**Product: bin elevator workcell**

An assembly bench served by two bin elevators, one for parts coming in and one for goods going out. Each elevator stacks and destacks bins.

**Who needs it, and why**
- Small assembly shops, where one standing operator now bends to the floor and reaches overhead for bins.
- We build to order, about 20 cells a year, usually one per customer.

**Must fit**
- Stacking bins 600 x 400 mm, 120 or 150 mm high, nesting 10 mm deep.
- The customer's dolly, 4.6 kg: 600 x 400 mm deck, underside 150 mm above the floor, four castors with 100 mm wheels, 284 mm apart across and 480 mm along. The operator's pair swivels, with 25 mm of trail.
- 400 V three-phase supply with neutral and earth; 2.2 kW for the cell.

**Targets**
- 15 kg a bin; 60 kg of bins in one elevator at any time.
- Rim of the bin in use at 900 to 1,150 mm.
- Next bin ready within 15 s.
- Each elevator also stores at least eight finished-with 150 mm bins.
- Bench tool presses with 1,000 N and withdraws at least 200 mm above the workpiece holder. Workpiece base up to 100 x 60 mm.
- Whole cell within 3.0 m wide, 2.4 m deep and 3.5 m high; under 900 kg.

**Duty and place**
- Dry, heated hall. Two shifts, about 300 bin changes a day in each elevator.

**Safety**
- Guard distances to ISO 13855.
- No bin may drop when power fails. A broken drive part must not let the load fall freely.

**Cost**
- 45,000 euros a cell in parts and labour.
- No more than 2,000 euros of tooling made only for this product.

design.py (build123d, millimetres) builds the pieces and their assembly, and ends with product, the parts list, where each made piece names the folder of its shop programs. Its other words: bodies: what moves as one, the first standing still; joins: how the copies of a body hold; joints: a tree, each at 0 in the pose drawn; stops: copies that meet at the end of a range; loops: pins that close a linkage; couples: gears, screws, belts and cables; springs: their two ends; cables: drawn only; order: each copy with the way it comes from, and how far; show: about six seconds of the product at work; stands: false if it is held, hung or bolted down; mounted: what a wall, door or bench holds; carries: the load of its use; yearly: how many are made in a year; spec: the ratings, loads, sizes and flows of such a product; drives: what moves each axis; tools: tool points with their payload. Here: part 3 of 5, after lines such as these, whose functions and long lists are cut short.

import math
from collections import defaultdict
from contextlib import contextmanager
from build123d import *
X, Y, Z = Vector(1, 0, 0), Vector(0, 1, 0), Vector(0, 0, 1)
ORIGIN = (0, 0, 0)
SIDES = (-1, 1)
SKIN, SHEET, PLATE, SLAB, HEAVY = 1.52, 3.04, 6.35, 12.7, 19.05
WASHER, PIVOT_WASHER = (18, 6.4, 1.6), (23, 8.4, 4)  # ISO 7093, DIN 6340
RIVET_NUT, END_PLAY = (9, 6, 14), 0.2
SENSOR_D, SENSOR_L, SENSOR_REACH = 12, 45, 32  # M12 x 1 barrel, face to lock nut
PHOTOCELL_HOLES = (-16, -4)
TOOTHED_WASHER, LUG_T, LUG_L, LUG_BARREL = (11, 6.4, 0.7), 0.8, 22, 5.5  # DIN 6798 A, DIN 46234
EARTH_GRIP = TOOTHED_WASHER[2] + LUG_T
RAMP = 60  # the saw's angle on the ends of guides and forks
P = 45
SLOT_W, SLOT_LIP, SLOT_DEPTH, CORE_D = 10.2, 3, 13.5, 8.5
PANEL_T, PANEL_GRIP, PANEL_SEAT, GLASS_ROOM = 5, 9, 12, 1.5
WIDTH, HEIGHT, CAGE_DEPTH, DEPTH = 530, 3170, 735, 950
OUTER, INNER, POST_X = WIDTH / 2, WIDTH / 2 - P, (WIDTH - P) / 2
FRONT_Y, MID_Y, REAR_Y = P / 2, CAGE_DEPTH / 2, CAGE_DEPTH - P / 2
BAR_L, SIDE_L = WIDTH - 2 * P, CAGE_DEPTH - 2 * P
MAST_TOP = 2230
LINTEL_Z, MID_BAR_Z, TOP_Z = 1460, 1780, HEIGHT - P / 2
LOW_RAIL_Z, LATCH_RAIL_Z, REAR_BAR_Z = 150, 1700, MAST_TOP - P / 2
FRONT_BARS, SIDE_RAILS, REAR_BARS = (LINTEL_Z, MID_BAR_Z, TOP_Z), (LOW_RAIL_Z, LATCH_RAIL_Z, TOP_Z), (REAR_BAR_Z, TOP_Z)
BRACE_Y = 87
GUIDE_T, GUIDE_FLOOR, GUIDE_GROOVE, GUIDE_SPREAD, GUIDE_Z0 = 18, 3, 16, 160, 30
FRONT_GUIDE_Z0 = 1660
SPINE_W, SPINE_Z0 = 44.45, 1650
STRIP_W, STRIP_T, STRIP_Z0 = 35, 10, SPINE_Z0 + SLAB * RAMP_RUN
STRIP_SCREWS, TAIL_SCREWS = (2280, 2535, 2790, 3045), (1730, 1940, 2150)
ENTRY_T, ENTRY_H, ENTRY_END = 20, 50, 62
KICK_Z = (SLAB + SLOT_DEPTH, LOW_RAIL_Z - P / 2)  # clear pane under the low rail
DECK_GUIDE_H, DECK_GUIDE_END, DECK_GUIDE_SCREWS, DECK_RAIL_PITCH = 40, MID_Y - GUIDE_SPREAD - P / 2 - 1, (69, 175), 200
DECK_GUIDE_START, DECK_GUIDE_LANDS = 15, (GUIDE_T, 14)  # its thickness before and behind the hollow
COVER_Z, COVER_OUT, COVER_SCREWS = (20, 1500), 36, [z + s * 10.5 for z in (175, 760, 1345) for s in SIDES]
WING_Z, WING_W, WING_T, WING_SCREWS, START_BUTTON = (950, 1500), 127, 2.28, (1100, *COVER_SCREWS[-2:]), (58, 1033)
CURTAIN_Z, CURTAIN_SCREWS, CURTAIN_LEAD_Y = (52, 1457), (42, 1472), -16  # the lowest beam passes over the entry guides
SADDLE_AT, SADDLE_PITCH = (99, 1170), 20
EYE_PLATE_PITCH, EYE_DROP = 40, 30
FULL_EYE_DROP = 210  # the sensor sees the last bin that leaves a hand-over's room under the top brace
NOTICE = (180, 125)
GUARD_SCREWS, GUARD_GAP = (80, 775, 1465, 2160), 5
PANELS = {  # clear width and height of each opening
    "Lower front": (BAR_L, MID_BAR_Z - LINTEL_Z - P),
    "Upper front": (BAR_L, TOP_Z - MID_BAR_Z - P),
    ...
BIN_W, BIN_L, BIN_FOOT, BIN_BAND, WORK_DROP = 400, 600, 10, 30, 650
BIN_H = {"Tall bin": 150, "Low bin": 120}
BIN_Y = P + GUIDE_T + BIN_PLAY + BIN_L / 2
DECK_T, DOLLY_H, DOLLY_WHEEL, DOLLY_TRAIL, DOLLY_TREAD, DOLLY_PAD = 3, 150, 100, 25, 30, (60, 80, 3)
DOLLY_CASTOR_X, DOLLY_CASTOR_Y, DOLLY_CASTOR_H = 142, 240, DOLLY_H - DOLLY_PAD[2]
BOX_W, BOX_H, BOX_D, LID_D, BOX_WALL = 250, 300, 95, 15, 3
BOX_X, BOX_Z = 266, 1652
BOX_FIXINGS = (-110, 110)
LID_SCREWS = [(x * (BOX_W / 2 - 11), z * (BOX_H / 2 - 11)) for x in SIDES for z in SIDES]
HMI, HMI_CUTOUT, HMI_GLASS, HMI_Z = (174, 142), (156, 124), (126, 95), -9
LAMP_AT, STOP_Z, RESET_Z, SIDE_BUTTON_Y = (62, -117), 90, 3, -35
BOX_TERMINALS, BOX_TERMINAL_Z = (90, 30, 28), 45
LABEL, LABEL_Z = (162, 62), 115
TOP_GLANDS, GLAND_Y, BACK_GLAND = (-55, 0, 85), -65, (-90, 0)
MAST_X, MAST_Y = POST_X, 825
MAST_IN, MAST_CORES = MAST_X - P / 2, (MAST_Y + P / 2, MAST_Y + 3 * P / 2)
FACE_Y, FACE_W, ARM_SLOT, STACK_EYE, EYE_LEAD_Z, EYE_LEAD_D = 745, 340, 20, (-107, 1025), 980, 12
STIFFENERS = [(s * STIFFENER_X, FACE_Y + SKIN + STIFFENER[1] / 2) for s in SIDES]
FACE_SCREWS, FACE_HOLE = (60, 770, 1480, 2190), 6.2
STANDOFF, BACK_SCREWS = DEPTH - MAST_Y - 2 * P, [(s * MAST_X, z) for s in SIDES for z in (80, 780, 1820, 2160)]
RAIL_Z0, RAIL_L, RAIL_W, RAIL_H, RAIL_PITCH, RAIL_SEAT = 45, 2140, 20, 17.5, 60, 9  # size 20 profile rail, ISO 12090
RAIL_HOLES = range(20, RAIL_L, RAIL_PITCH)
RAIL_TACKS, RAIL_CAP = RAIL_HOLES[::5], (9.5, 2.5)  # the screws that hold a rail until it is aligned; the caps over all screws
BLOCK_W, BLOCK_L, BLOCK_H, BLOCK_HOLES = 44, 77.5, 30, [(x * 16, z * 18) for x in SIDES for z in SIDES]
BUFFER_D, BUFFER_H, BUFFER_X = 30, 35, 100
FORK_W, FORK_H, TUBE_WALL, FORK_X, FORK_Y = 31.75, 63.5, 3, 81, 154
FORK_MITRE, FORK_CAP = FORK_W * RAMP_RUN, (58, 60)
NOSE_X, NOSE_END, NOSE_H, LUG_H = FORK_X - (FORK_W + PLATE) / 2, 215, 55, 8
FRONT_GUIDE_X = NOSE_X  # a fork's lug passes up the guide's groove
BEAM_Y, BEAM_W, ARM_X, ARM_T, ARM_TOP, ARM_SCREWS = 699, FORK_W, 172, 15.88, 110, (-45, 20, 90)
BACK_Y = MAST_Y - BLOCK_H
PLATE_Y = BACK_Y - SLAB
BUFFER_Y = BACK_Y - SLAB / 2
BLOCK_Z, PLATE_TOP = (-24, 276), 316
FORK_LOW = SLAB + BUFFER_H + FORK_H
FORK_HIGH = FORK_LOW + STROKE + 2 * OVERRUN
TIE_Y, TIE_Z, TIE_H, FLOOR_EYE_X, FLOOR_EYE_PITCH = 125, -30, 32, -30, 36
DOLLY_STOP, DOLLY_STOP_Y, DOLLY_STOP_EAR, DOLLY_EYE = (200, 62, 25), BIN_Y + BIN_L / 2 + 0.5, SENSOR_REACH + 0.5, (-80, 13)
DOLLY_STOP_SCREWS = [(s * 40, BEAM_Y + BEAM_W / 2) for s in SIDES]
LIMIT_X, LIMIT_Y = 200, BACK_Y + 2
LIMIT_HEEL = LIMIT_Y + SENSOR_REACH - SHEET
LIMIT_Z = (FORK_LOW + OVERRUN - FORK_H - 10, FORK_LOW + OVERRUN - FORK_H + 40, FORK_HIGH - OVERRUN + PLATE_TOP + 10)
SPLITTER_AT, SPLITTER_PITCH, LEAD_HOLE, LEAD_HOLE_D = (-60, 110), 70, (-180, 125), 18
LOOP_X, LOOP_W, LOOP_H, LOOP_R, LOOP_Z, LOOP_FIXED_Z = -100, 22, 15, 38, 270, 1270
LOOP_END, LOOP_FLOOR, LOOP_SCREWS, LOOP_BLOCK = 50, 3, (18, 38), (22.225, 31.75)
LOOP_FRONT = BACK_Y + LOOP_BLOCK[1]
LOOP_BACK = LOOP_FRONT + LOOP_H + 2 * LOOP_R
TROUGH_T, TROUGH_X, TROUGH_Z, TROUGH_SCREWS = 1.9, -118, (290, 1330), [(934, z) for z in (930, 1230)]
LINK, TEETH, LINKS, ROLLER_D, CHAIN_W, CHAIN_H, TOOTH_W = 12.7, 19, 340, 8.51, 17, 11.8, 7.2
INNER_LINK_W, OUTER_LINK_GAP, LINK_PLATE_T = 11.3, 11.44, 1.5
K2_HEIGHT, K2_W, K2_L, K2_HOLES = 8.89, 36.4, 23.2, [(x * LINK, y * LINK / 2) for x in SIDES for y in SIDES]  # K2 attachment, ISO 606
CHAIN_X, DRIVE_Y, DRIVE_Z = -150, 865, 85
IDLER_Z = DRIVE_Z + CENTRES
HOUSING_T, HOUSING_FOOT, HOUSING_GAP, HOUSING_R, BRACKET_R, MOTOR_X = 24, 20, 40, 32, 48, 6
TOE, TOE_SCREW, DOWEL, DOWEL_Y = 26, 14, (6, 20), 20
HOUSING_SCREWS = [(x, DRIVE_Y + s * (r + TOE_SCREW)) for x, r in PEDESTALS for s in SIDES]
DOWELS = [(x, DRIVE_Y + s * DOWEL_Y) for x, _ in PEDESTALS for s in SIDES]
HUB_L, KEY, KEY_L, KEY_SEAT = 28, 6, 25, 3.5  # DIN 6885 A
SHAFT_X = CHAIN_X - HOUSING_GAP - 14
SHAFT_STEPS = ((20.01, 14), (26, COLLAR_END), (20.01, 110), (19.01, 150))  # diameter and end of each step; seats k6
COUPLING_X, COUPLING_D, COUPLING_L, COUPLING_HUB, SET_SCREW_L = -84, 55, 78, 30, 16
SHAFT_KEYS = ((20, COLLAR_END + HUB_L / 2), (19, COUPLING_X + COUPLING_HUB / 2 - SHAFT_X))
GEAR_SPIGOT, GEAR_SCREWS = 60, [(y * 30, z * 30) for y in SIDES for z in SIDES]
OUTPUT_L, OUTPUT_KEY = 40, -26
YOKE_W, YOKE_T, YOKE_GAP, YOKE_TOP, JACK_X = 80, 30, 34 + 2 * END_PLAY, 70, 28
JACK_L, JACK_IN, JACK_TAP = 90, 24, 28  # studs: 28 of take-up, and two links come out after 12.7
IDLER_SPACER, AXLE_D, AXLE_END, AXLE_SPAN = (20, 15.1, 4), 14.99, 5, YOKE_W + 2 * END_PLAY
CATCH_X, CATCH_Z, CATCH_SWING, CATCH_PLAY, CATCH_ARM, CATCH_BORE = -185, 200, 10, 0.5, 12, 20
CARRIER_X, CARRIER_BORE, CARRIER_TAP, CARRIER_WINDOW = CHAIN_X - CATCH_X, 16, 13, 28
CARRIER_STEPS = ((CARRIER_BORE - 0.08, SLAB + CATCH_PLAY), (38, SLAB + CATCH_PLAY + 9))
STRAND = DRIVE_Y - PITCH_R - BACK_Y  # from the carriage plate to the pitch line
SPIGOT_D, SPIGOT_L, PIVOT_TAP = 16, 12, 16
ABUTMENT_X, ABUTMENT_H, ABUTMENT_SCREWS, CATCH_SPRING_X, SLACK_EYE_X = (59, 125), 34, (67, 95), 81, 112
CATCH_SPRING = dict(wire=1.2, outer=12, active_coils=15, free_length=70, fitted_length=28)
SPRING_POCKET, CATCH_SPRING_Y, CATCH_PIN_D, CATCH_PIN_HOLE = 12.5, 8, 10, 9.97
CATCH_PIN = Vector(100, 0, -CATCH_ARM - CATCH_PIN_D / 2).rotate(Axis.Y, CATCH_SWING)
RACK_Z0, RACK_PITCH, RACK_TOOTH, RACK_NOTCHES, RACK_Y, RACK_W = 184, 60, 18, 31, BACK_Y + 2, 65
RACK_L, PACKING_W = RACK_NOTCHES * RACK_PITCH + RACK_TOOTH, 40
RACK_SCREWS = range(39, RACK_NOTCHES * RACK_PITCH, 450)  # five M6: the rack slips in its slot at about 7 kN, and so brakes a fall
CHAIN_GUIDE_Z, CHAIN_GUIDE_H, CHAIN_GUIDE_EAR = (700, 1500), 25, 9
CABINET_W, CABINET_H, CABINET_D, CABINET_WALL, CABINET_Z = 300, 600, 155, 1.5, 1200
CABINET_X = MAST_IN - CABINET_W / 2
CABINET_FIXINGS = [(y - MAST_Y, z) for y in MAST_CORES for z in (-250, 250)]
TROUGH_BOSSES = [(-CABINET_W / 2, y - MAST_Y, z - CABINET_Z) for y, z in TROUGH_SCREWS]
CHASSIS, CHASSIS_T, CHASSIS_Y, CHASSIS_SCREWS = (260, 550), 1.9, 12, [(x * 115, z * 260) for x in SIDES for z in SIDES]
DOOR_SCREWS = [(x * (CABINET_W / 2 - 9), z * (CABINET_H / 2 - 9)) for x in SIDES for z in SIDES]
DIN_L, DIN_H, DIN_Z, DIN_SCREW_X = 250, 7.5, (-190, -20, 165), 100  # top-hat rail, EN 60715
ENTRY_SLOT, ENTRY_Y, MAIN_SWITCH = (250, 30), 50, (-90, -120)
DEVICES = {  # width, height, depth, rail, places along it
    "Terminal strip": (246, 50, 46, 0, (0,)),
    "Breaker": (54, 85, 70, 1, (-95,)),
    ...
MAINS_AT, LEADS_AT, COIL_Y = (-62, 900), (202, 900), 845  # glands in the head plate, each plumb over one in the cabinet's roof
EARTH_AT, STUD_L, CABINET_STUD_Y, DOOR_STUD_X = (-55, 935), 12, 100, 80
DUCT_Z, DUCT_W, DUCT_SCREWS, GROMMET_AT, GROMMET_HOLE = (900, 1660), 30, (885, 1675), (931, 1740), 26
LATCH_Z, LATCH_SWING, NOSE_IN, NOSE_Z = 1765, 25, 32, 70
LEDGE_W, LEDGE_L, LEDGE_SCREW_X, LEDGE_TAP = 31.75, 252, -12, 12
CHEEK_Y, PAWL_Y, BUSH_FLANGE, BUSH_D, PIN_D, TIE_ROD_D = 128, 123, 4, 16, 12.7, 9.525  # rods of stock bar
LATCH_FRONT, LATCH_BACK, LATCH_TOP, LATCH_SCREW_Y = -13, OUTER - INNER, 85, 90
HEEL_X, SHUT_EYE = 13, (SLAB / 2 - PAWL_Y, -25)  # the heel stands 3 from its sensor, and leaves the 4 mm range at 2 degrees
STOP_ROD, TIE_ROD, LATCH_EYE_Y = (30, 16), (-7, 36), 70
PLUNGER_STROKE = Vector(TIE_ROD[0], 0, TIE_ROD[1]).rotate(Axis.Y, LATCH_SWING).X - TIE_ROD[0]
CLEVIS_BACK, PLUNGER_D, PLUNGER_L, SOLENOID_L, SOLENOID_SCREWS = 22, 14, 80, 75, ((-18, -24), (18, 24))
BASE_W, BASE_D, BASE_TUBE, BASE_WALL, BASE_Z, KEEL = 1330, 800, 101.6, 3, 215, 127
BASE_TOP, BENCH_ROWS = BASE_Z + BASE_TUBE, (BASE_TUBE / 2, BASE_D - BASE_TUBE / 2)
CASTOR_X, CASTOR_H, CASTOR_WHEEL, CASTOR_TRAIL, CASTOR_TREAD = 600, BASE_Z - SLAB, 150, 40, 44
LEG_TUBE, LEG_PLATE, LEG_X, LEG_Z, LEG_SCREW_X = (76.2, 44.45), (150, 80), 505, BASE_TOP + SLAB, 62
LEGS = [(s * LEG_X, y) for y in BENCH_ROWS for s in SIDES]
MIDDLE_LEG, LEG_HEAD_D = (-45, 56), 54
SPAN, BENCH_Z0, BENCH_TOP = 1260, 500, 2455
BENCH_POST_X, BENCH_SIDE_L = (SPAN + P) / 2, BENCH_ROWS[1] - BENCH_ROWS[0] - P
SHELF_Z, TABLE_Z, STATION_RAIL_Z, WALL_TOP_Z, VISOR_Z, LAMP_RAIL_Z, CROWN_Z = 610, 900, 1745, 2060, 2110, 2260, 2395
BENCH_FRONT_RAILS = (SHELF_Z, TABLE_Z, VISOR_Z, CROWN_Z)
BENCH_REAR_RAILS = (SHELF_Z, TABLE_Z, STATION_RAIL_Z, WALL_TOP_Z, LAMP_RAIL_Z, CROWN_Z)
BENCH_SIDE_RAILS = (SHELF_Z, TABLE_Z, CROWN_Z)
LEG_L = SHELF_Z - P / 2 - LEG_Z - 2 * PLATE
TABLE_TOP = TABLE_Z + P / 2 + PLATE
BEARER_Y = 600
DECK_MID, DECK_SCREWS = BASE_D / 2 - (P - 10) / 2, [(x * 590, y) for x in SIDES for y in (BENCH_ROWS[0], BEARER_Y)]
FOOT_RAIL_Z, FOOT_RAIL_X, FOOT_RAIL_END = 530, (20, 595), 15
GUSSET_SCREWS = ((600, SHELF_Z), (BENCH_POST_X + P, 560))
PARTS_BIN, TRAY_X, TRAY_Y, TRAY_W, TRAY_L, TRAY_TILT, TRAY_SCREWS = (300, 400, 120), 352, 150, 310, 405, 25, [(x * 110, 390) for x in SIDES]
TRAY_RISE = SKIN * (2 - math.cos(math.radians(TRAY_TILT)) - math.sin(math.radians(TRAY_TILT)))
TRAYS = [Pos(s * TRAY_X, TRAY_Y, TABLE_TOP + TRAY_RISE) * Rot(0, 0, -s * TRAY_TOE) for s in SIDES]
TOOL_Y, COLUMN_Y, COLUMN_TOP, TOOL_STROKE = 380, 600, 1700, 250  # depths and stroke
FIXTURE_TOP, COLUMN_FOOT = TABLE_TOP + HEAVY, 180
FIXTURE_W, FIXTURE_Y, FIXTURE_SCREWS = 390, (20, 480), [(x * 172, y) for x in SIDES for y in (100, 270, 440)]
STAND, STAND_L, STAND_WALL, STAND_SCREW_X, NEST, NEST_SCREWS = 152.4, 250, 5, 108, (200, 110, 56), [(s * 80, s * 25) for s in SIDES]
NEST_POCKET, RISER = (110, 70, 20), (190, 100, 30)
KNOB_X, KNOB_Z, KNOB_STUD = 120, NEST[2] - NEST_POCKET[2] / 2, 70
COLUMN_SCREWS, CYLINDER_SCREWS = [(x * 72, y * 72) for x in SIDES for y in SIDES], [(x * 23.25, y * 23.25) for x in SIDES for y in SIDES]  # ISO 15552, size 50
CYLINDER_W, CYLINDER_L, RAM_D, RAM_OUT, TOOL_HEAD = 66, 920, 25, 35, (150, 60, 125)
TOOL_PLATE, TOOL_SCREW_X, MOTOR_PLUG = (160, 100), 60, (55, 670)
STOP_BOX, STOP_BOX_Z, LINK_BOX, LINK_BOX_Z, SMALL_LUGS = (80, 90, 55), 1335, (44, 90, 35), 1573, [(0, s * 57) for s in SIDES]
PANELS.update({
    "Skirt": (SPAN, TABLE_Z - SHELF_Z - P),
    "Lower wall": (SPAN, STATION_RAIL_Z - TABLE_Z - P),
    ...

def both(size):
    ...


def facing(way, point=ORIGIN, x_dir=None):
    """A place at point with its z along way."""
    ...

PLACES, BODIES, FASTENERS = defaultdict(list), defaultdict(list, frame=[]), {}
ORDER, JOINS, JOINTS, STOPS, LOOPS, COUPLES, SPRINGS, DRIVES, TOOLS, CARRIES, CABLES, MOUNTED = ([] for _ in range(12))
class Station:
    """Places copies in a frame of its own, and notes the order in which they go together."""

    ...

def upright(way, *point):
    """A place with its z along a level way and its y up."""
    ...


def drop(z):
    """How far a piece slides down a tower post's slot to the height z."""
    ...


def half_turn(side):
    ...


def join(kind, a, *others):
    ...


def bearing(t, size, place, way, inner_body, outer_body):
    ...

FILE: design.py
def earth_lug(t, way, point, toward):
    """A ring lug on a toothed washer, which bites through the coat. Gives the seat of its screw or nut."""
    t.put("Toothed washer", facing(way, point), way=way, travel=15)
    t.put("Earth lug", facing(way, Vector(point) + way * TOOTHED_WASHER[2], toward), way=way, travel=15)
    return Vector(point) + way * EARTH_GRIP


def lay_base(t):
    """Base plate with the masts and the drive, which is built aside and lowered onto its dowels."""
    def along(x):
        return facing(X, (x, DRIVE_Y, DRIVE_Z), Z)

    MOUNTED.append(t.put("Base plate", Pos()))
    join("press", MOUNTED[-1], *t.put("Dowel", *[Pos(x, y, SLAB - DOWEL[1] / 2) for x, y in DOWELS]))
    t.low_buffer, _ = t.put("Buffer", *[Pos(s * BUFFER_X, BUFFER_Y, SLAB) for s in SIDES])
    t.screws("Button", 6, 12, Z, earth_lug(t, Z, (*EARTH_AT, SLAB), -X))
    with t.group("drive shaft"):
        with t.on("drive") as t.drive:
            keys = [along(SHAFT_X + z) * Pos(d / 2 - KEY_SEAT) for d, z in SHAFT_KEYS]
            shaft = t.put("Drive shaft", along(SHAFT_X))
            t.put("Key", keys[0])
            t.sprocket = t.put("Drive sprocket", along(CHAIN_X), way=X, travel=110)
            t.put("Drive spacer", along(CHAIN_X - TOOTH_W / 2 + HUB_L), way=X, travel=80)
        for s in SIDES:
            seat = CHAIN_X + s * HOUSING_GAP, DRIVE_Y, DRIVE_Z
            join("press", shaft, bearing(t, "6204", upright(X * s, *seat), X * s, "drive", None)[0])
            t.put("Bearing housing", upright(X * -s, *seat), way=X * s, travel=70)
        with t.on("drive"):
            t.put("Key", keys[1])
            t.put("Coupling", along(COUPLING_X), way=X)
            t.put("Set screw", along(COUPLING_X) * facing(Y, (0, SHAFT_STEPS[-1][0] / 2 + SET_SCREW_L, COUPLING_HUB / 2)), way=-Y, travel=20)
        with t.group("gearmotor", X, 40):
            t.motor = [t.put("Gearmotor", Pos(MOTOR_X, DRIVE_Y, DRIVE_Z))]
            with t.on("drive"):
                t.motor.append(t.copy("Gearmotor shaft", along(MOTOR_X)))
                t.steps[-1]["put"] = t.motor
                t.put("Key", along(MOTOR_X + OUTPUT_KEY) * Pos(10 - KEY_SEAT), travel=10)
            t.put("Motor bracket", upright(X, MOTOR_X, DRIVE_Y, DRIVE_Z), way=-X)
            t.screws("Cap", 8, 35, -X, *[(MOTOR_X - HOUSING_T, DRIVE_Y + y, DRIVE_Z + z) for y, z in GEAR_SCREWS])
    t.screws("Cap", 8, 30, Z, *[(x, y, SLAB + HOUSING_FOOT) for x, y in HOUSING_SCREWS])
    t.rails = {}
    for s in SIDES:
        with t.group(f"guide mast {s:+}"):
            t.member("Mast", Pos(s * MAST_X, MAST_Y + P, SLAB) * Rot(0, 0, 90), MAST_TOP - SLAB, (), 2 * P)
            t.put("Nut bar", Pos(s * MAST_X, MAST_Y + SLOT_LIP, RAIL_Z0), travel=MAST_TOP)
            t.rails[s] = t.put("Rail", Pos(s * MAST_X, MAST_Y, RAIL_Z0), way=-Y)
            t.screws("Cap", 5, 20, -Y, *[(s * MAST_X, MAST_Y - RAIL_SEAT, RAIL_Z0 + z) for z in RAIL_TACKS])
            if s < 0:
                t.put("Rack packing", facing(X, (-MAST_IN, MAST_CORES[0], RACK_Z0 + RACK_L / 2), Z), way=X)
                t.put("Catch rack", facing(-X, (SHEET + PLATE - MAST_IN, RACK_Y, RACK_Z0), Z), way=X)
                t.slot_screws(6, SHEET + PLATE, X, *[(-MAST_IN, MAST_CORES[0], RACK_Z0 + z) for z in RACK_SCREWS])
                t.put("Chain guide", *[Pos(-MAST_IN, MAST_CORES[1], z) for z in CHAIN_GUIDE_Z], way=X)
                t.slot_screws(6, CHAIN_GUIDE_EAR, X, *[(-MAST_IN, MAST_CORES[1], z) for z in CHAIN_GUIDE_Z], washers=True)
            else:
                t.put("Limit bracket", *[facing(-X, (MAST_IN, LIMIT_HEEL, z), Y) for z in LIMIT_Z], way=-X)
                t.slot_screws(6, SHEET, -X, *[(MAST_IN, MAST_CORES[0], z) for z in LIMIT_Z])
                t.put("Proximity sensor", *[upright(Y, LIMIT_X, LIMIT_Y + SENSOR_REACH, z) for z in LIMIT_Z], way=Y, travel=100)
        t.screws("Sunk", 10, 35, -Z, *[(s * MAST_X, y, 0) for y in MAST_CORES])
    t.put("Cover stiffener", *[Pos(x, y) for x, y in STIFFENERS], way=-Y)
    t.screws("Sunk", 8, 25, -Z, *[(x, y, 0) for x, y in STIFFENERS])


def lay_carriage(t, fork):
    """Carriage plate with its runner blocks, the welded fork and the fall catch; it is run onto the rails from above."""
    tube_z = -FORK_H / 2
    with t.group("carriage", Z, MAST_TOP + 100 - fork), t.on("carriage", Pos(0, 0, fork)) as t.carriage:
        t.plate = t.put("Carriage plate", upright(-Y, 0, BACK_Y, 0))
        t.put("Runner block", *[Pos(s * MAST_X, MAST_Y, z) for s in SIDES for z in BLOCK_Z], way=Y)
        t.screws("Cap", 5, 18, -Y, *[(s * MAST_X + x, PLATE_Y, z + dz) for s in SIDES for z in BLOCK_Z for x, dz in BLOCK_HOLES])
        with t.group("fork", -Y):  # MAG fillet welds
            beam = t.put("Fork beam", upright(X, -ARM_X, BEAM_Y + BEAM_W / 2, tube_z))
            t.forks = t.put("Fork", *[upright(Y, s * FORK_X, FORK_Y, tube_z) * half_turn(-s) for s in SIDES], way=-Y)
            join("weld", beam, *t.forks, *[t.put("Fork arm", upright(-X, s * (ARM_X + ARM_T / 2), PLATE_Y, 0), way=X * s) for s in SIDES])
            noses = t.put("Fork nose", *[upright(X, s * NOSE_X, 0, 0) for s in SIDES], way=-Y, travel=80)
            for s, tine, nose in zip(SIDES, t.forks, noses):
                mitre = (-Y).rotate(Axis.Z, s * RAMP)
                join("weld", tine, nose, t.put("Fork cap", upright(mitre, s * FORK_X, FORK_Y + FORK_MITRE / 2, tube_z), way=mitre))
            join("weld", t.put("Fork tie", upright(-Y, 0, TIE_Y + PLATE, TIE_Z), way=-Y, travel=90), *noses)
        t.screws("Cap", 8, 30, Y, *[(s * (ARM_X + ARM_T / 2), BACK_Y, z) for s in SIDES for z in ARM_SCREWS])
        t.put("Floor sensor", upright(-Y, FLOOR_EYE_X, TIE_Y, TIE_Z), way=-Y)
        t.screws("Cap", 4, 12, Y, *[(FLOOR_EYE_X + x, TIE_Y + PLATE, TIE_Z) for x in both(FLOOR_EYE_PITCH)])
        join("crimp", beam, *t.put("Rivet nut", *[facing(-Z, (x, y, 0)) for x, y in DOLLY_STOP_SCREWS]))
        with t.group("dolly stop"):
            t.put("Dolly stop", Pos(0, DOLLY_STOP_Y, 0))
            t.put("Proximity sensor", upright(Y, DOLLY_EYE[0], DOLLY_STOP_Y + DOLLY_STOP_EAR, DOLLY_EYE[1]), way=Y)
        t.put("Washer", *[Pos(x, y, DOLLY_STOP[2]) for x, y in DOLLY_STOP_SCREWS])
        t.screws("Button", 6, 40, Z, *[(x, y, DOLLY_STOP[2] + WASHER[2]) for x, y in DOLLY_STOP_SCREWS])
        t.put("Splitter", upright(Y, SPLITTER_AT[0], BACK_Y, SPLITTER_AT[1]), way=Y)
        t.screws("Cap", 4, 20, Y, *[(SPLITTER_AT[0], BACK_Y + 14, SPLITTER_AT[1] + z) for z in both(SPLITTER_PITCH)])
        with t.on(at=upright(-Y, CATCH_X, BACK_Y, CATCH_Z)):
            pin = t.put("Catch pin", Pos(CATCH_PIN.X, CATCH_PIN.Z, -12), way=-Z)
            join("press", pin, t.plate)
            with t.group("catch lever", -Z), t.on("catch") as catch:
                lever = t.put("Catch lever", Pos(0, 0, -CATCH_PLAY))
                with t.on("carrier", Pos(CARRIER_X, 0, -STRAND)) as carrier:
                    end = K2_HEIGHT + CARRIER_STEPS[-1][1]
                    t.put("Chain carrier", facing(-Z, (0, 0, end)), way=-Z)
                    t.put("Washer", Pos(0, 0, end))
                    t.screws("Button", 6, 12, Z, (0, 0, end + WASHER[2]))
                    t.carrier, _ = t.put("Carrier link", *[half_turn(s) for s in SIDES], way=-Z)
                    t.screws("Cap", 4, 10, -Z, *[(x, y, K2_HEIGHT - LINK_PLATE_T) for x, y in K2_HOLES])
                    t.joint("carrier", "hinge", catch, carrier, (0, 0, end), Z, range=[0, CATCH_SWING], holds_by="load")
            t.put("Catch pivot", facing(-Z, (0, 0, SPIGOT_L)), way=-Z)
            t.put("Pivot washer", Pos(0, 0, SLAB))
            t.screws("Button", 8, 16, Z, (0, 0, SLAB + PIVOT_WASHER[2]))
            seat = Vector(CATCH_SPRING_X, CATCH_ARM, -CATCH_SPRING_Y)
            with t.group("abutment", -Z):
                abutment = t.put("Catch abutment", Pos(0, CATCH_ARM, 0))
                spring = t.put("Catch spring", facing(Y, seat), way=-Y)
                t.put("Proximity sensor", facing(Y, (SLACK_EYE_X, CATCH_ARM + ABUTMENT_H, -HEAVY / 2)), way=Y)
            t.screws("Cap", 6, 30, -Z, *[(x, CATCH_ARM + ABUTMENT_H / 2, -HEAVY) for x in ABUTMENT_SCREWS])
            joint = t.joint("catch", "hinge", t.carriage, catch, ORIGIN, -Z, range=[0, CATCH_SWING], holds_by="load")
            STOPS.extend([{"joint": joint, "at": 0, "between": [lever, abutment]}, {"joint": joint, "at": CATCH_SWING, "between": [lever, pin]}])
            SPRINGS.append({"copy": spring, "from": [catch, t.point(seat)], "to": [t.carriage, t.point(seat + Y * CATCH_SPRING["fitted_length"])]})
        t.put("Energy chain block", Pos(LOOP_X, BACK_Y, LOOP_Z), way=Y)
        t.put("Energy chain end", upright(Y, LOOP_X, LOOP_FRONT, LOOP_Z), way=Y)
        t.screws("Cap", 4, 45, Y, *[(LOOP_X, LOOP_FRONT + LOOP_FLOOR, LOOP_Z + z) for z in LOOP_SCREWS])
        t.put("Plate grommet", facing(Y, (LEAD_HOLE[0], PLATE_Y - 2, LEAD_HOLE[1])), way=Y, travel=20)
    t.riding = [name for body in (t.carriage, catch, carrier) for name in BODIES[body]]


def align_rails(t, fork):
    """The left rail is set to a straightedge. The carriage draws the right one parallel, and it is screwed down behind the blocks as they go."""
    covered = [z for z in RAIL_HOLES if -FORK_H - RAIL_PITCH < RAIL_Z0 + z - fork < PLATE_TOP + RAIL_PITCH]
    for holes, run_up in (([z for z in RAIL_HOLES if z not in covered], 0), (covered, 600)):
        first = len(t.steps)
        for s, rail in t.rails.items():
            t.screws("Cap", 5, 20, -Y, *[(s * MAST_X, MAST_Y - RAIL_SEAT, RAIL_Z0 + z) for z in holes if z not in RAIL_TACKS])
            join("press", rail, *t.put("Rail cap", *[facing(Y, (s * MAST_X, MAST_Y - RAIL_H, RAIL_Z0 + z)) for z in holes], way=-Y, travel=10))
        if run_up:
            for step in t.steps[first:]:
                step["aside"] = {name: [0, 0, run_up] for name in t.riding}


def lay_sides(t):
    """Each side frame is built and tightened flat, with its key holes free, and then stood on the base plate."""
    for s in SIDES:
        with t.group(f"side frame {s:+}", X * s, 100):
            t.member("Rear post", Pos(s * POST_X, REAR_Y, SLAB), HEIGHT - SLAB, ())
            t.member("Front post", Pos(s * POST_X, FRONT_Y, SLAB), HEIGHT - SLAB, ())
            MOUNTED.append(t.put("Foot", Pos(s * POST_X, FRONT_Y, 0) * half_turn(s), way=-Z))
            t.screws("Sunk", 10, 35, -Z, (s * POST_X, FRONT_Y, 0))
            t.glazing("Kick", upright(X, s * POST_X, MID_Y, sum(KICK_Z) / 2), travel=drop(SLAB))
            for opening, z0, z1 in zip(("Lower side", "Upper side"), SIDE_RAILS, SIDE_RAILS[1:]):
                t.member("Side rail", upright(Y, s * POST_X, P, z0), SIDE_L, travel=drop(z0 - P / 2))
                t.glazing(opening, upright(X, s * POST_X, MID_Y, (z0 + z1) / 2), travel=drop(z0))
        t.screws("Sunk", 10, 35, -Z, (s * POST_X, REAR_Y, 0))


def photocell(t, way, x, y, z):
    """On the face of a sheet, screwed from behind."""
    t.put("Photocell", upright(way, x, y, z), way=way)
    t.screws("Cap", 3, 8, -way, *[Vector(x, y, z + dz) - way * SKIN for dz in PHOTOCELL_HOLES])

def lay_head(t, fork):
    """White cover, head plate with the tensioned idler, the chain, and the lift axis that they make."""
    with t.group("lift cover", Z, MAST_TOP):
        t.put("Lift cover", upright(-Y, 0, FACE_Y + SKIN, 0))
        photocell(t, -Y, STACK_EYE[0], FACE_Y, STACK_EYE[1])
        t.put("Cover grommet", facing(Y, (STACK_EYE[0], FACE_Y - 2, EYE_LEAD_Z)), way=Y, travel=10)
    with t.group("head", Z, 150):
        t.put("Head plate", Pos(0, 0, MAST_TOP))
        high_buffer, _ = t.put("Buffer", *[facing(-Z, (s * BUFFER_X, BUFFER_Y, MAST_TOP)) for s in SIDES], way=-Z)
        t.put("Gland", *[Pos(*at, MAST_TOP + SLAB) for at in (MAINS_AT, LEADS_AT)])
        with t.group("tensioner", -Z), t.on(at=Pos(CHAIN_X, DRIVE_Y, IDLER_Z)):
            web = IDLER_SPACER[2] / 2
            t.put("Tensioner yoke", upright(-Y, 0, 0, 0))
            t.put("Jack screw", *[Pos(s * JACK_X, 0, YOKE_TOP - JACK_IN + JACK_L) for s in SIDES])
            t.put("Lock nut", *[facing(-Z, (s * JACK_X, 0, MAST_TOP - IDLER_Z)) for s in SIDES])
            with t.group("idler", -Z, 70):
                with t.on("idler") as idler:
                    wheel = t.put("Idler sprocket", facing(X))
                t.put("Idler spacer", facing(X, (-web, 0, 0)), way=X)
                for s in SIDES:
                    join("press", wheel, bearing(t, "6202", facing(X * s, (s * web, 0, 0)), X * s, None, "idler")[1])
            t.put("Idler spacer", *[facing(X * -s, (s * (YOKE_GAP / 2 - END_PLAY), 0, 0)) for s in SIDES], way=-Z, travel=60)
            t.put("Idler axle", facing(X, (-AXLE_SPAN / 2 - AXLE_END, 0, 0)), way=X, travel=100)
            t.put("Clip", *[facing(X * s, (s * AXLE_SPAN / 2, 0, 0), Z) for s in SIDES], way=-Z, travel=35)
            idles = t.joint("idler", "hinge", "frame", idler, ORIGIN, X)
        t.put("Lock nut", *[Pos(CHAIN_X + s * JACK_X, DRIVE_Y, MAST_TOP + SLAB) for s in SIDES])
    t.screws("Cap", 10, 35, Z, *[(s * MAST_X, y, MAST_TOP + SLAB) for s in SIDES for y in MAST_CORES])
    t.screws("Cap", 8, 25, Z, *[(x, y, MAST_TOP + SLAB) for x, y in STIFFENERS])
    t.screws("Button", 5, 12, -Y, *[(x, FACE_Y, z) for x, _ in STIFFENERS for z in FACE_SCREWS])
    for s in SIDES:
        t.put("Tie bracket", facing(-Z, (s * POST_X, CAGE_DEPTH, MAST_TOP), Y), way=X * s)
        t.put("Slot guard", upright(Y * -s, s * POST_X, CAGE_DEPTH + SHEET / 2, 0), way=X * s, travel=80)
        t.slot_screws(6, SHEET, Y, *[(s * POST_X, CAGE_DEPTH, z) for z in GUARD_SCREWS])
        t.by_way_of(Y * 16, X * (s * 100), Z * HEIGHT)
        t.slot_screws(8, SHEET, Y, (s * POST_X, CAGE_DEPTH, MAST_TOP - P / 2))
        t.by_way_of(Y * 16, X * (s * 100), Z * HEIGHT)
    t.screws("Button", 8, 12, -Z, *[(s * POST_X, CAGE_DEPTH + P / 2, MAST_TOP - SHEET) for s in SIDES])
    chain = t.copy("Chain", upright(X, CHAIN_X, DRIVE_Y, DRIVE_Z))
    t.steps.append({"put": [chain], "in_place": "wound"})

    low, high = FORK_LOW - fork, FORK_HIGH - fork
    lift = t.joint("lift", "slide", "frame", t.carriage, (0, MAST_Y - RAIL_H, fork), Z, range=[low, high])
    turns = t.joint("sprocket", "hinge", "frame", t.drive, (CHAIN_X, DRIVE_Y, DRIVE_Z), X)
    STOPS.extend([{"joint": lift, "at": low, "between": [t.plate, t.low_buffer]}, {"joint": lift, "at": high, "between": [t.plate, high_buffer]}])
    COUPLES.append({"follows": turns, "drive": lift, "ratio": -360 / (TEETH * LINK), "between": [t.sprocket, t.carrier], "belt": chain})
    COUPLES.append({"follows": idles, "drive": turns, "between": [wheel, t.sprocket], "belt": chain})
    # 0.55 kW at 1380 rpm through 22:1 at 70%: 58 N m on the sprocket
    DRIVES.append({"joint": lift, "by": t.motor, "rated": 1500, "peak": 2250, "speed": 250, "brake": True})
    TOOLS.append({"on": t.forks[0], "at": t.point(0, BIN_Y, fork), "payload_kg": 60})
    CARRIES.append({"on": t.forks, "newtons": 600})


def lay_cage(t, hand, eye_x):
    """The guides, and the cross members and panels, which are slid down the slots from above."""
    for s in SIDES:
        t.put("Entry guide", facing(Z * s, (s * INNER, FRONT_Y, ENTRY_H / 2), Y), way=X * -s)
        t.slot_screws(8, ENTRY_T, X * -s, (s * INNER, FRONT_Y, ENTRY_H / 2), kind="Sunk")
        t.put("Deck guide", facing(Z * s, (s * INNER, 0, LOW_RAIL_Z), Y), way=X * -s)
        for y, land in zip(DECK_GUIDE_SCREWS, DECK_GUIDE_LANDS):
            t.slot_screws(6, land, X * -s, (s * INNER, y, LOW_RAIL_Z), kind="Sunk")
        t.put("Deck rail", upright(X * -s, s * INNER, MID_Y, LOW_RAIL_Z), way=X * -s)
        t.slot_screws(6, SLAB, X * -s, *[(s * INNER, MID_Y + y, LOW_RAIL_Z) for y in both(DECK_RAIL_PITCH)], kind="Sunk")
        t.put("Side guide", *[Pos(s * INNER, MID_Y + y, GUIDE_Z0) * Rot(0, 0, 90 * s) for y in both(2 * GUIDE_SPREAD)], way=X * -s)
        t.slot_screws(6, GUIDE_FLOOR, X * -s, *[(s * INNER, MID_Y + y, z) for y in both(2 * GUIDE_SPREAD) for z in SIDE_RAILS[:2]])
    panes = []
    for opening, z0, z1 in zip(("Lower front", "Upper front"), FRONT_BARS, FRONT_BARS[1:]):
        t.member("Cross bar", upright(X, -INNER, FRONT_Y, z0), BAR_L, travel=drop(z0 - P / 2))
        panes.append(t.glazing(opening, upright(Y * -hand, 0, FRONT_Y, (z0 + z1) / 2), travel=drop(z0)))
    t.member("Cross bar", upright(X, -INNER, FRONT_Y, TOP_Z), BAR_L)
    join("glue", panes[0], t.put("Notice plate", upright(-Y, 15 * hand, FRONT_Y - PANEL_T / 2, LINTEL_Z + (P + NOTICE[1]) / 2 + 2), way=-Y))
    t.put("Front guide", Pos(hand * FRONT_GUIDE_X, P, FRONT_GUIDE_Z0), way=Y)
    t.slot_screws(6, GUIDE_FLOOR, Y, *[(hand * FRONT_GUIDE_X, P, z) for z in FRONT_BARS[1:]])
    with t.group("bin sensor", Y):
        t.put("Sensor plate", upright(Y, eye_x, P, MID_BAR_Z))
        photocell(t, Y, eye_x, P + SKIN, MID_BAR_Z - EYE_DROP)
    t.slot_screws(6, SKIN, Y, *[(eye_x + x, P, MID_BAR_Z) for x in both(EYE_PLATE_PITCH)])
    with t.group("rear window", Z, drop(REAR_BAR_Z - P / 2)):
        w, h = PANELS["Rear"]
        t.member("Mullion", Pos(0, REAR_Y, MAST_TOP), h)
        for z in REAR_BARS:
            t.member("Rear bar", upright(X, -INNER, REAR_Y, z), BAR_L, way=X, travel=OUTER)
        for s in SIDES:
            t.glazing("Rear", upright(-Y, s * (w + P) / 2, REAR_Y, MAST_TOP + h / 2), X * s, OUTER)
    with t.group("rear guide", -Y), t.on(at=Pos(0, CAGE_DEPTH - P, 0) * half_turn(-1)):
        t.put("Guide spine", Pos(0, 0, SPINE_Z0))
        t.put("Rear guide", Pos(0, SLAB, STRIP_Z0), way=Y)
        t.screws("Sunk", 6, 20, Y, *[(0, SLAB + STRIP_T, z) for z in TAIL_SCREWS])
    t.slot_screws(6, SLAB + STRIP_T, -Y, *[(0, CAGE_DEPTH - P, z) for z in STRIP_SCREWS], kind="Sunk")
    with t.group("top frame"):
        t.member("Cross bar", upright(X, -INNER, BRACE_Y, TOP_Z), BAR_L)
        for s in SIDES:
            t.member("Top rail", upright(Y, s * POST_X, P, TOP_Z), SIDE_L, way=Y, travel=BRACE_Y)
    for s in SIDES:
        t.slot_screws(6, GUIDE_FLOOR, X * -s, *[(s * INNER, MID_Y + y, TOP_Z) for y in both(2 * GUIDE_SPREAD)])
    with t.group("full sensor", X * -hand):
        t.put("Top sensor plate", upright(X * -hand, hand * INNER, MID_Y, TOP_Z))
        photocell(t, X * -hand, hand * (INNER - SKIN), MID_Y, TOP_Z - FULL_EYE_DROP)
    t.slot_screws(6, SKIN, X * -hand, *[(hand * INNER, MID_Y + y, TOP_Z) for y in both(EYE_PLATE_PITCH)])


def lay_latch(t, side, name):
    """A ledge on two pawls, closed by a spring and opened by a solenoid; one sensor proves it open, another shut."""
    rod = Vector(TIE_ROD[0], 0, TIE_ROD[1])
    heel, wall = rod + X * CLEVIS_BACK, Vector(LATCH_BACK, 0, TIE_ROD[1])
    with t.on(at=Pos(side * INNER, MID_Y, LATCH_Z) * half_turn(side)):
        with t.group(f"{name} latch", X, 90):
            t.put("Latch housing", Pos())
            solenoid = [t.put("Solenoid", upright(X, *(wall + X * SHEET)), way=X)]
            with t.on(f"{name} plunger") as plunger:
                solenoid.append(t.copy("Plunger", facing(X, heel)))
                t.steps[-1]["put"] = solenoid
            t.screws("Button", 5, 12, -X, *[wall + Vector(0, y, z) for y, z in SOLENOID_SCREWS])
            stop = t.put("Latch pin", facing(Y, (STOP_ROD[0], -CHEEK_Y, STOP_ROD[1])), way=-X, travel=60)
            spring = t.put("Latch spring", facing(X, heel), way=-X, travel=60)
            with t.on(f"{name} plunger"):
                t.put("Clevis", upright(-Y, *rod), way=-X)
            with t.group(f"{name} pawls"):
                with t.on(f"{name} pawls") as pawls:
                    t.put("Tie rod", facing(Y, rod - Y * (PAWL_Y - SLAB)))
                    noses = []
                    for s in SIDES:
                        noses.append(t.put("Pawl", upright(-Y, 0, s * (PAWL_Y - SLAB / 2), 0), way=Y * s))
                        join("press", noses[-1], t.put("Pawl bush", facing(Y * s, (0, s * (PAWL_Y - SLAB), 0)), way=Y * s))
                        t.screws("Button", 6, 25, Y * s, rod + Y * (s * PAWL_Y))
                t.put("Latch pin", facing(Y, (0, -CHEEK_Y, 0)), way=Y, travel=2 * CHEEK_Y + 5)
            t.by_way_of(Z * -16, X * -60)
            for s in SIDES:
                t.screws("Button", 6, 16, Y * s, *[(x, s * (CHEEK_Y + SHEET), z) for x, z in ((0, 0), STOP_ROD)])
            with t.on(f"{name} pawls"):
                ledge = t.put("Latch ledge", upright(-Y, 0, 0, NOSE_Z))
                t.screws("Sunk", 6, 16, Z, *[(LEDGE_SCREW_X, y, NOSE_Z) for y in both(2 * PAWL_Y - SLAB)])
            t.put("Proximity sensor", *[facing(X, (LATCH_BACK + SHEET, y, z), Z) for y, z in ((LATCH_EYE_Y, TIE_ROD[1]), SHUT_EYE)], way=X)
        t.slot_screws(8, SHEET, X, *[(LATCH_BACK, s * LATCH_SCREW_Y, LATCH_RAIL_Z - LATCH_Z) for s in SIDES])
        swing = t.joint(f"{name} latch", "hinge", "frame", pawls, ORIGIN, Y, range=[0, LATCH_SWING])
        t.joint(f"{name} plunger", "slide", "frame", plunger, heel, X, range=[0, PLUNGER_STROKE])
        LOOPS.append({"between": [plunger, pawls], "type": "slot", "at": t.point(rod), "axis": t.way(Y), "along": t.way(Z)})
        STOPS.append({"joint": swing, "at": 0, "between": [noses[0], stop]})
        SPRINGS.append({"copy": spring, "from": [plunger, t.point(heel)], "to": ["frame", t.point(wall)]})
        DRIVES.append({"joint": swing, "by": solenoid, "rated": 1.0, "peak": 1.08, "speed": 100, "brake": False})  # 30 N on a 36 mm arm
        CARRIES.append({"on": [ledge], "newtons": 300})


def button(t, piece, way, point, wall):
    t.put(piece, facing(way, point), way=way)
    t.put("Button nut", facing(-way, Vector(point) - way * wall), way=-way, travel=42)


def lay_cabinet(t):
    with t.on(at=Pos(CABINET_X, MAST_Y, CABINET_Z)):
        with t.group("cabinet", Y, 160):
            t.put("Cabinet", Pos())
            t.put("Cable entry", Pos(0, ENTRY_Y, -CABINET_H / 2), way=-Z, travel=10)
            t.nuts(6, -X, earth_lug(t, -X, (CABINET_W / 2 - CABINET_WALL, CABINET_STUD_Y, DIN_Z[0]), -Z))
            roof = [Vector(x - CABINET_X, y - MAST_Y, CABINET_H / 2) for x, y in (MAINS_AT, LEADS_AT)]
            t.put("Gland", *[Pos(p) for p in roof])
            t.put("Gland nut", *[facing(-Z, p - Z * CABINET_WALL) for p in roof], way=-Z, travel=20)
            with t.group("energy chain guide", -X), t.on(at=Pos(-CABINET_X, -MAST_Y, -CABINET_Z)):
                t.put("Energy chain guide", Pos())
                t.put("Energy chain end", upright(-Y, LOOP_X, LOOP_BACK, LOOP_FIXED_Z), way=-Y, travel=100)
                t.screws("Cap", 4, 12, -Y, *[(LOOP_X, LOOP_BACK - LOOP_FLOOR, LOOP_FIXED_Z + z) for z in LOOP_SCREWS])
                t.nuts(4, Y, *[(LOOP_X, LOOP_BACK + TROUGH_T, LOOP_FIXED_Z + z) for z in LOOP_SCREWS])
            t.screws("Button", 6, 10, -X, *[Vector(p) - X * TROUGH_T for p in TROUGH_BOSSES])
        t.slot_screws(8, CABINET_WALL, -X, *[(CABINET_W / 2, y, z) for y, z in CABINET_FIXINGS])
        t.by_way_of(X * -60, Y * CABINET_D)
        face = CHASSIS_Y + CHASSIS_T
        with t.group("chassis", Y, 160):
            t.put("Mounting plate", upright(Y, 0, CHASSIS_Y, 0))
            rails = t.put("DIN rail", *[Pos(0, face, z) for z in DIN_Z], way=Y)
            t.screws("Button", 4, 10, Y, *[(s * DIN_SCREW_X, face + 1, z) for s in SIDES for z in DIN_Z])
            t.nuts(4, -Y, *[(s * DIN_SCREW_X, CHASSIS_Y, z) for s in SIDES for z in DIN_Z])
            for name, (*_, row, places) in DEVICES.items():
                for x in places:
                    join("snap", t.put(name, Pos(x, face + DIN_H, DIN_Z[row]), way=Y, travel=20), rails[row])
        t.screws("Button", 6, 10, Y, *[(x, face, z) for x, z in CHASSIS_SCREWS])
        t.by_way_of(Y * (CABINET_D + 10), Z * HEIGHT)
        with t.group("cabinet door", Y):
            t.put("Cabinet door", Pos(0, CABINET_D, 0))
            t.nuts(6, -Y, earth_lug(t, -Y, (DOOR_STUD_X, CABINET_D, DIN_Z[0]), -Z))
            button(t, "Main switch", Y, (MAIN_SWITCH[0], CABINET_D + CABINET_WALL, MAIN_SWITCH[1]), CABINET_WALL)
        t.screws("Button", 6, 10, Y, *[(x, CABINET_D + CABINET_WALL, z) for x, z in DOOR_SCREWS])
    t.put("Cable duct", *[Pos(s * MAST_X, MAST_Y + 2 * P, 0) for s in SIDES], way=Y)
    t.slot_screws(6, 1.5, Y, *[(s * MAST_X, MAST_Y + 2 * P, z) for s in SIDES for z in DUCT_SCREWS])
    t.put("Standoff", *[facing(-Y, (x, DEPTH, z)) for x, z in BACK_SCREWS], way=Y)
    t.put("Rear cover", upright(-Y, 0, DEPTH + SKIN, 0), way=Y, travel=100)
    t.slot_screws(6, STANDOFF + SKIN, Y, *[(x, DEPTH - STANDOFF, z) for x, z in BACK_SCREWS], kind="Cap")
    for s in SIDES:
        seats, face = [(s * OUTER, y, z) for y in (REAR_Y, MAST_CORES[1]) for z in GUARD_SCREWS], OUTER + GUARD_GAP
        t.put("Guard spacer", *[facing(X * s, p) for p in seats], way=X * s, travel=10)
        with t.group(f"mast guard {s:+}", X * s):
            t.put("Mast guard", facing(-X, (s * face + PANEL_T * (s > 0), REAR_Y, 0), Z))
            t.put("Grommet", facing(X * s, (s * (face - 2), *GROMMET_AT)), way=X * s, travel=12)
        t.slot_screws(6, GUARD_GAP + PANEL_T, X * s, *seats, washers=True)


def lay_front(t, hand):
    """Light curtains under their covers, the button plate and the touchscreen box."""
    tower = t.name.capitalize()
    t.put("Light curtain", *[Pos(s * POST_X, 0, 0) for s in SIDES], way=-Y)
    t.slot_screws(6, 2, -Y, *[(s * POST_X, 0, z) for s in SIDES for z in CURTAIN_SCREWS])
    t.put("Outer post cover", Pos(OUTER, 0, 0) if hand < 0 else Pos(-OUTER, 0, sum(COVER_Z)) * Rot(0, 180), way=-Y)
    t.slot_screws(6, SKIN, X * -hand, *[(-hand * OUTER, FRONT_Y, z) for z in COVER_SCREWS])
    with t.on(at=Pos(hand * BOX_X, 0, BOX_Z)):
        with t.group("control box", -Y):
            t.unit((f"{tower} control box", Pos()), ("Box terminals", upright(-Y, 0, -BOX_WALL, BOX_TERMINAL_Z)))
            t.put("Gland", *[Pos(hand * x, GLAND_Y, BOX_H / 2) for x in TOP_GLANDS])
            t.put("Gland", facing(Y, (hand * BACK_GLAND[0], 0, BACK_GLAND[1])), way=Y)
            t.put("Gland", facing(-Z, (hand * (POST_X - BOX_X), CURTAIN_LEAD_Y, -BOX_H / 2)), way=-Z)
            for piece, z in (("Stop button", STOP_Z), ("Reset button", RESET_Z)):
                button(t, piece, X * hand, (hand * BOX_W / 2, SIDE_BUTTON_Y, z), BOX_WALL)
        t.slot_screws(8, BOX_WALL, -Y, *[(hand * (POST_X - BOX_X), 0, z) for z in BOX_FIXINGS])
        with t.on(at=upright(-Y, 0, -BOX_D, 0)):
            with t.group("box lid"):
                lid = t.put("Box lid", Pos())
                bezel, glass = t.unit(("Touch panel", Pos(0, HMI_Z, LID_D)), ("Touch glass", Pos(0, HMI_Z, LID_D + 4)))
                join("snap", bezel, lid)
                join("glue", glass, bezel)
                join("glue", lid, t.put("Label plate", Pos(0, LABEL_Z, LID_D)))
                button(t, "Lamp button", Z, (*LAMP_AT, LID_D), BOX_WALL)
            t.screws("Cap", 4, 20, Z, *[(x, y, LID_D - 4) for x, y in LID_SCREWS])
    with t.on(at=Pos(hand * OUTER, 0, 0)):
        t.put(f"{tower} post cover", Pos(), way=-Y)
        with t.group("button plate", X * hand):
            t.put(f"{tower} button plate", Pos())
            button(t, "Start button", -Y, (hand * START_BUTTON[0], 0, START_BUTTON[1]), WING_T)
            t.put("Cable saddle", upright(Y, hand * SADDLE_AT[0], WING_T, SADDLE_AT[1]), way=Y)
            t.screws("Button", 4, 10, -Y, *[(hand * SADDLE_AT[0], 0, SADDLE_AT[1] + z) for z in both(SADDLE_PITCH)])
        t.slot_screws(6, SKIN, X * hand, *[(0, FRONT_Y, z) for z in COVER_SCREWS if z not in WING_SCREWS])
        t.slot_screws(6, SKIN + WING_T, X * hand, *[(0, FRONT_Y, z) for z in WING_SCREWS])
    if hand < 0:
        with t.on(at=upright(X, OUTER, FRONT_Y, LINK_BOX_Z)):
            t.put("Link box", Pos())
            t.slot_screws(6, 2, Z, *[(x, y, 0) for x, y in SMALL_LUGS])


def castor(piece, wheel_piece, place, height, wheel, trail):
    return (piece, place), (wheel_piece, place * facing(X, (0, trail, wheel / 2 - height)))


def lay_dolly(t, dolly):
    """Fixed castors lead; the pair at the operator's end swivels."""
    deck = t.put("Dolly deck", Pos())
    names = t.steps[-1]["put"]
    for s, side in zip(SIDES, ("left", "right")):
        swivel, fixed = (Pos(s * DOLLY_CASTOR_X, k * DOLLY_CASTOR_Y, -DOLLY_PAD[2]) for k in SIDES)
        names += [t.copy(*part) for part in castor("Dolly fixed castor", "Dolly wheel", fixed, DOLLY_CASTOR_H, DOLLY_WHEEL, 0)]
        with t.on(f"dolly {side} castor") as body:
            names += [t.copy(*part) for part in castor("Dolly castor", "Dolly wheel", swivel, DOLLY_CASTOR_H, DOLLY_WHEEL, DOLLY_TRAIL)]
        t.joint(f"dolly {side} castor", "hinge", dolly, body, swivel.position, Z)
    return deck


def lay_bins(t, fork, piece, stack):
    """The dolly with its stack on the forks, and two bins in the latches."""
    pitch, held_z = BIN_H[piece] - BIN_FOOT, LATCH_Z + NOSE_Z + BIN_BAND - BIN_H[piece]
    with t.on(at=Pos(0, BIN_Y, 0)):
        with t.group("held bins"), t.on("held bins") as held:
            join("rests", *[t.put(piece, Pos(0, 0, held_z + k * pitch)) for k in range(2)][::-1])
        t.by_way_of(Z * -700, Y * -850)
    for side, name in ((t.hand, "inner"), (-t.hand, "outer")):
        lay_latch(t, side, name)
    with t.on(at=Pos(0, BIN_Y, fork)):
        with t.group("loaded dolly"):
            with t.on("dolly") as dolly:
                below = lay_dolly(t, dolly)
                for k in range(stack - 1):
                    above = t.put(piece, Pos(0, 0, DECK_T + k * pitch))
                    join("rests", above, below)
                    below = above
            with t.on("top bin") as top:
                t.put(piece, Pos(0, 0, DECK_T + (stack - 1) * pitch))
        t.by_way_of(Z * (LUG_H + 5), Y * -750)
        t.joint("dolly", "slide", t.carriage, dolly, ORIGIN, Z, range=[0, 60], loose=True)
        t.joint("top bin", "slide", dolly, top, ORIGIN, Z, range=[0, WORK_DROP], loose=True)
        t.joint("held bins", "slide", "frame", held, (0, 0, held_z - fork), Z, range=[0, 160], loose=True,
                after={f"{t.name} {name} latch": LATCH_SWING for name in ("inner", "outer")})
    t.pitch, t.meet = pitch, held_z - (fork + DECK_T + stack * pitch)


def lay_tower(name, at, hand, fork, bin, stack, eye_x):
    t = Station(name, *at)
    t.hand = hand
    with t.group("base"):  # built lying on trestles
        lay_base(t)
        lay_carriage(t, fork)
        align_rails(t, fork)
        lay_sides(t)
    lay_head(t, fork)
    lay_cage(t, hand, eye_x)
    lay_cabinet(t)
    lay_front(t, hand)
    lay_bins(t, fork, bin, stack)
    wire_tower(t, hand, fork, eye_x)
    return t


def lay_bench_base(t):
    tube_z = BASE_Z + BASE_TUBE / 2
    with t.group("base"):  # MAG welds
        beams = t.put("Base beam", *[upright(X, -BASE_W / 2, y, tube_z) for y in BENCH_ROWS])
        for tie in t.put("Base tie", *[upright(Y, s * CASTOR_X, BASE_TUBE, tube_z) for s in SIDES], travel=110):
            join("weld", tie, *beams)
        keel = t.put("Keel", upright(Y, 0, 0, BASE_Z - KEEL / 2), way=-Z)
        join("weld", keel, *beams, *[t.put("Keel cap", upright(Y * s, 0, BASE_D * (s > 0), BASE_Z - KEEL / 2), way=Y * s) for s in SIDES])
        for beam, y in zip(beams, BENCH_ROWS):
            join("weld", beam, *[t.put("Beam cap", upright(X * s, s * BASE_W / 2, y, tube_z), way=X * s) for s in SIDES])
            join("weld", beam, *t.put("Castor pad", *[Pos(s * CASTOR_X, y, CASTOR_H) for s in SIDES], way=-Z))
            join("weld", beam, *t.put("Leg pad", *[Pos(s * LEG_X, y, BASE_TOP) for s in SIDES]))
        join("weld", beams[0], t.put("Leg pad", Pos(*MIDDLE_LEG, BASE_TOP)))
        for y in BENCH_ROWS:
            for s in SIDES:
                t.unit(*castor("Bench castor", "Bench wheel", Pos(s * CASTOR_X, y, CASTOR_H) * Rot(0, 0, 30 + 45 * s), CASTOR_H, CASTOR_WHEEL, CASTOR_TRAIL), way=-Z)
    for k, (x, y) in enumerate(LEGS + [MIDDLE_LEG]):
        with t.group(f"leg {k + 1}"):
            leg = t.put("Leg", Pos(x, y, LEG_Z + PLATE))
            join("weld", leg, t.put("Leg plate", Pos(x, y, LEG_Z), way=-Z), t.put("Leg plate" if (x, y) in LEGS else "Leg head", Pos(x, y, LEG_Z + PLATE + LEG_L)))
    t.screws("Button", 8, 16, Z, *[(x + s * LEG_SCREW_X, y, LEG_Z + PLATE) for x, y in LEGS + [MIDDLE_LEG] for s in SIDES])


def lay_bench_frame(t):
    front, rear = BENCH_ROWS
    walls = {SHELF_Z: "Skirt", TABLE_Z: "Lower wall", STATION_RAIL_Z: "Upper wall"}
    with t.group("frame", Z, 100):
        for s in SIDES:
            t.member("Bench front post", Pos(s * (BENCH_POST_X + P / 2), front, BENCH_Z0) * half_turn(s), BENCH_TOP - BENCH_Z0, (), 2 * P)
            t.member("Bench rear post", Pos(s * BENCH_POST_X, rear, BENCH_Z0), BENCH_TOP - BENCH_Z0, ())
        for y, levels in ((front, BENCH_FRONT_RAILS[:2]), (rear, BENCH_REAR_RAILS)):
            for z in levels:
                t.member("Bench rail", upright(X, -SPAN / 2, y, z), SPAN, travel=BENCH_TOP + P - z)
                if y == rear and z in walls:
                    t.glazing(walls[z], upright(-Y, 0, y, z + (P + PANELS[walls[z]][1]) / 2), travel=BENCH_TOP - z)
        for s in SIDES:
            with t.on(at=Pos(s * SPAN / 2, front, TABLE_TOP)):
                t.load_nuts(0, BENCH_TOP - TABLE_TOP)
        with t.group("visor", Z, BENCH_TOP + P - VISOR_Z):
            w, h = PANELS["Visor"]
            t.member("Visor mullion", Pos(0, front, VISOR_Z + P / 2), h)
            for z in BENCH_FRONT_RAILS[2:]:
                t.member("Visor rail", upright(X, -SPAN / 2, front, z), SPAN, way=X, travel=SPAN / 2 + P)
            for s in SIDES:
                t.glazing("Visor", upright(-Y, s * (w + P) / 2, front, (VISOR_Z + CROWN_Z) / 2), X * s, SPAN / 2 + P)
        for z in BENCH_SIDE_RAILS:
            with t.group(f"level {z}", Z, BENCH_TOP + P - z):
                t.member("Bench rail", upright(X, -SPAN / 2, BEARER_Y, z), SPAN)
                for s in SIDES:
                    t.member("Bench side rail", upright(Y, s * BENCH_POST_X, front + P / 2, z), BENCH_SIDE_L, way=-Y, travel=rear - BEARER_Y + 15)
            if z == TABLE_Z:
                for s in SIDES:
                    t.glazing("Bench side", upright(X, s * BENCH_POST_X, BASE_D / 2, (TABLE_Z + CROWN_Z) / 2), travel=BENCH_TOP - z)
    t.slot_screws(8, PLATE, -Z, *[(x + s * LEG_SCREW_X, y, SHELF_Z - P / 2) for x, y in LEGS + [(MIDDLE_LEG[0], front)] for s in SIDES])
    face = front - P / 2
    t.put("Gusset", upright(-Y, 0, face, 0), way=-Y)
    t.put("Hanger", upright(-Y, FOOT_RAIL_X[0], face, SHELF_Z - 100), way=-Y)
    t.slot_screws(8, SHEET, -Y, *[(x, face, z) for x, z in GUSSET_SCREWS], (FOOT_RAIL_X[0], face, SHELF_Z))
    t.member("Foot rail", upright(X, FOOT_RAIL_X[0] - FOOT_RAIL_END, face - SHEET - P / 2, FOOT_RAIL_Z), FOOT_RAIL_X[1] + FOOT_RAIL_END, (), way=-Y)
    t.slot_screws(8, SHEET, Y, *[(x, face - SHEET, FOOT_RAIL_Z) for x in FOOT_RAIL_X])
    for piece, z, thickness in (("Shelf", SHELF_Z, SHEET), ("Table top", TABLE_Z, PLATE)):
        t.put(piece, Pos(0, DECK_MID, z + P / 2), travel=30)
        t.by_way_of(Z * 40, Y * -BASE_D)
        t.slot_screws(8, thickness, Z, *[(x, y, z + P / 2) for x, y in DECK_SCREWS])


def lay_bench_tooling(t):
    t.put("Fixture plate", Pos(0, 0, TABLE_TOP))
    t.screws("Cap", 8, 40, Z, *[(x, y, FIXTURE_TOP) for x, y in FIXTURE_SCREWS])
    t.nuts(8, -Z, *[(x, y, TABLE_TOP - PLATE) for x, y in FIXTURE_SCREWS])
    t.by_way_of(Z * -100, Y * -BASE_D)
    with t.group("column"):  # MAG fillet welds
        column = t.put("Column", Pos(0, COLUMN_Y, FIXTURE_TOP + SLAB))
        head = t.put("Column head", Pos(0, TOOL_Y, COLUMN_TOP))
        join("weld", column, head, t.put("Column foot", Pos(0, COLUMN_Y, FIXTURE_TOP), way=-Z))
        join("weld", t.put("Column rib", upright(-X, 0, COLUMN_Y - BASE_TUBE / 2, COLUMN_TOP), way=-Z), column, head)
    t.by_way_of(Z * 30, Y * -BASE_D)
    t.screws("Cap", 8, 25, Z, *[(x, COLUMN_Y + y, FIXTURE_TOP + SLAB) for x, y in COLUMN_SCREWS])
    with t.group("fixture"), t.on(at=Pos(0, TOOL_Y, FIXTURE_TOP + STAND)):
        t.put("Fixture stand", upright(X, -STAND_L / 2, 0, -STAND / 2))
        t.put("Nest riser", Pos())
        t.put("Nest", Pos(0, 0, RISER[2]))
        t.screws("Cap", 6, 100, Z, *[(x, y, RISER[2] + NEST[2]) for x, y in NEST_SCREWS])
        t.nuts(6, -Z, *[(x, y, -STAND_WALL) for x, y in NEST_SCREWS])
    t.screws("Cap", 8, 20, Z, *[(s * STAND_SCREW_X, TOOL_Y, FIXTURE_TOP + STAND_WALL) for s in SIDES])
    for s in SIDES:
        t.put("Star knob", facing(X * s, (s * KNOB_X, TOOL_Y, FIXTURE_TOP + STAND + RISER[2] + KNOB_Z)), way=X * s, travel=KNOB_STUD)
    for place in TRAYS:
        with t.on(at=place):
            tray = t.put("Bin tray", Pos())
            t.screws("Button", 6, 10, Z, *[(x, y, SKIN - TRAY_RISE) for x, y in TRAY_SCREWS])
            with t.on(at=Rot(TRAY_TILT)):
                join("rests", t.put("Parts bin", Pos(0, PARTS_BIN[1] / 2, 0)), tray)
    with t.on(at=Pos(0, TOOL_Y, COLUMN_TOP + SLAB)):
        cylinder = [t.put("Press cylinder", Pos(), travel=70)]
        with t.on("ram") as ram:
            cylinder.append(t.copy("Press ram", Pos()))
            t.steps[-1]["put"] = cylinder
        t.screws("Cap", 8, 25, -Z, *[(x, y, -SLAB) for x, y in CYLINDER_SCREWS])
        sole = -RAM_OUT - TOOL_HEAD[2] - SLAB
        with t.on("ram"):
            t.put("Tool head", upright(-Y, 0, 0, -RAM_OUT), way=-Z)
            with t.group("punch", -Z):
                t.put("Tool plate", Pos(0, 0, sole))
                t.put("Punch", facing(-Z, (0, 0, sole)), way=-Z)
                t.screws("Sunk", 10, 35, Z, (0, 0, sole + SLAB))
            t.screws("Cap", 8, 30, -Z, *[(s * TOOL_SCREW_X, 0, sole) for s in SIDES])
        feed = t.joint("tool", "slide", "frame", ram, ORIGIN, -Z, range=[0, TOOL_STROKE])
        DRIVES.append({"joint": feed, "by": cylinder, "rated": 1000, "peak": 2000, "speed": 200, "brake": True})


def wall_unit(t, piece, place, lugs, *parts):
    with t.on(at=place):
        t.unit((piece, Pos()), *parts)
        t.slot_screws(6, 2, Z, *[(x, y, 0) for x, y in lugs])
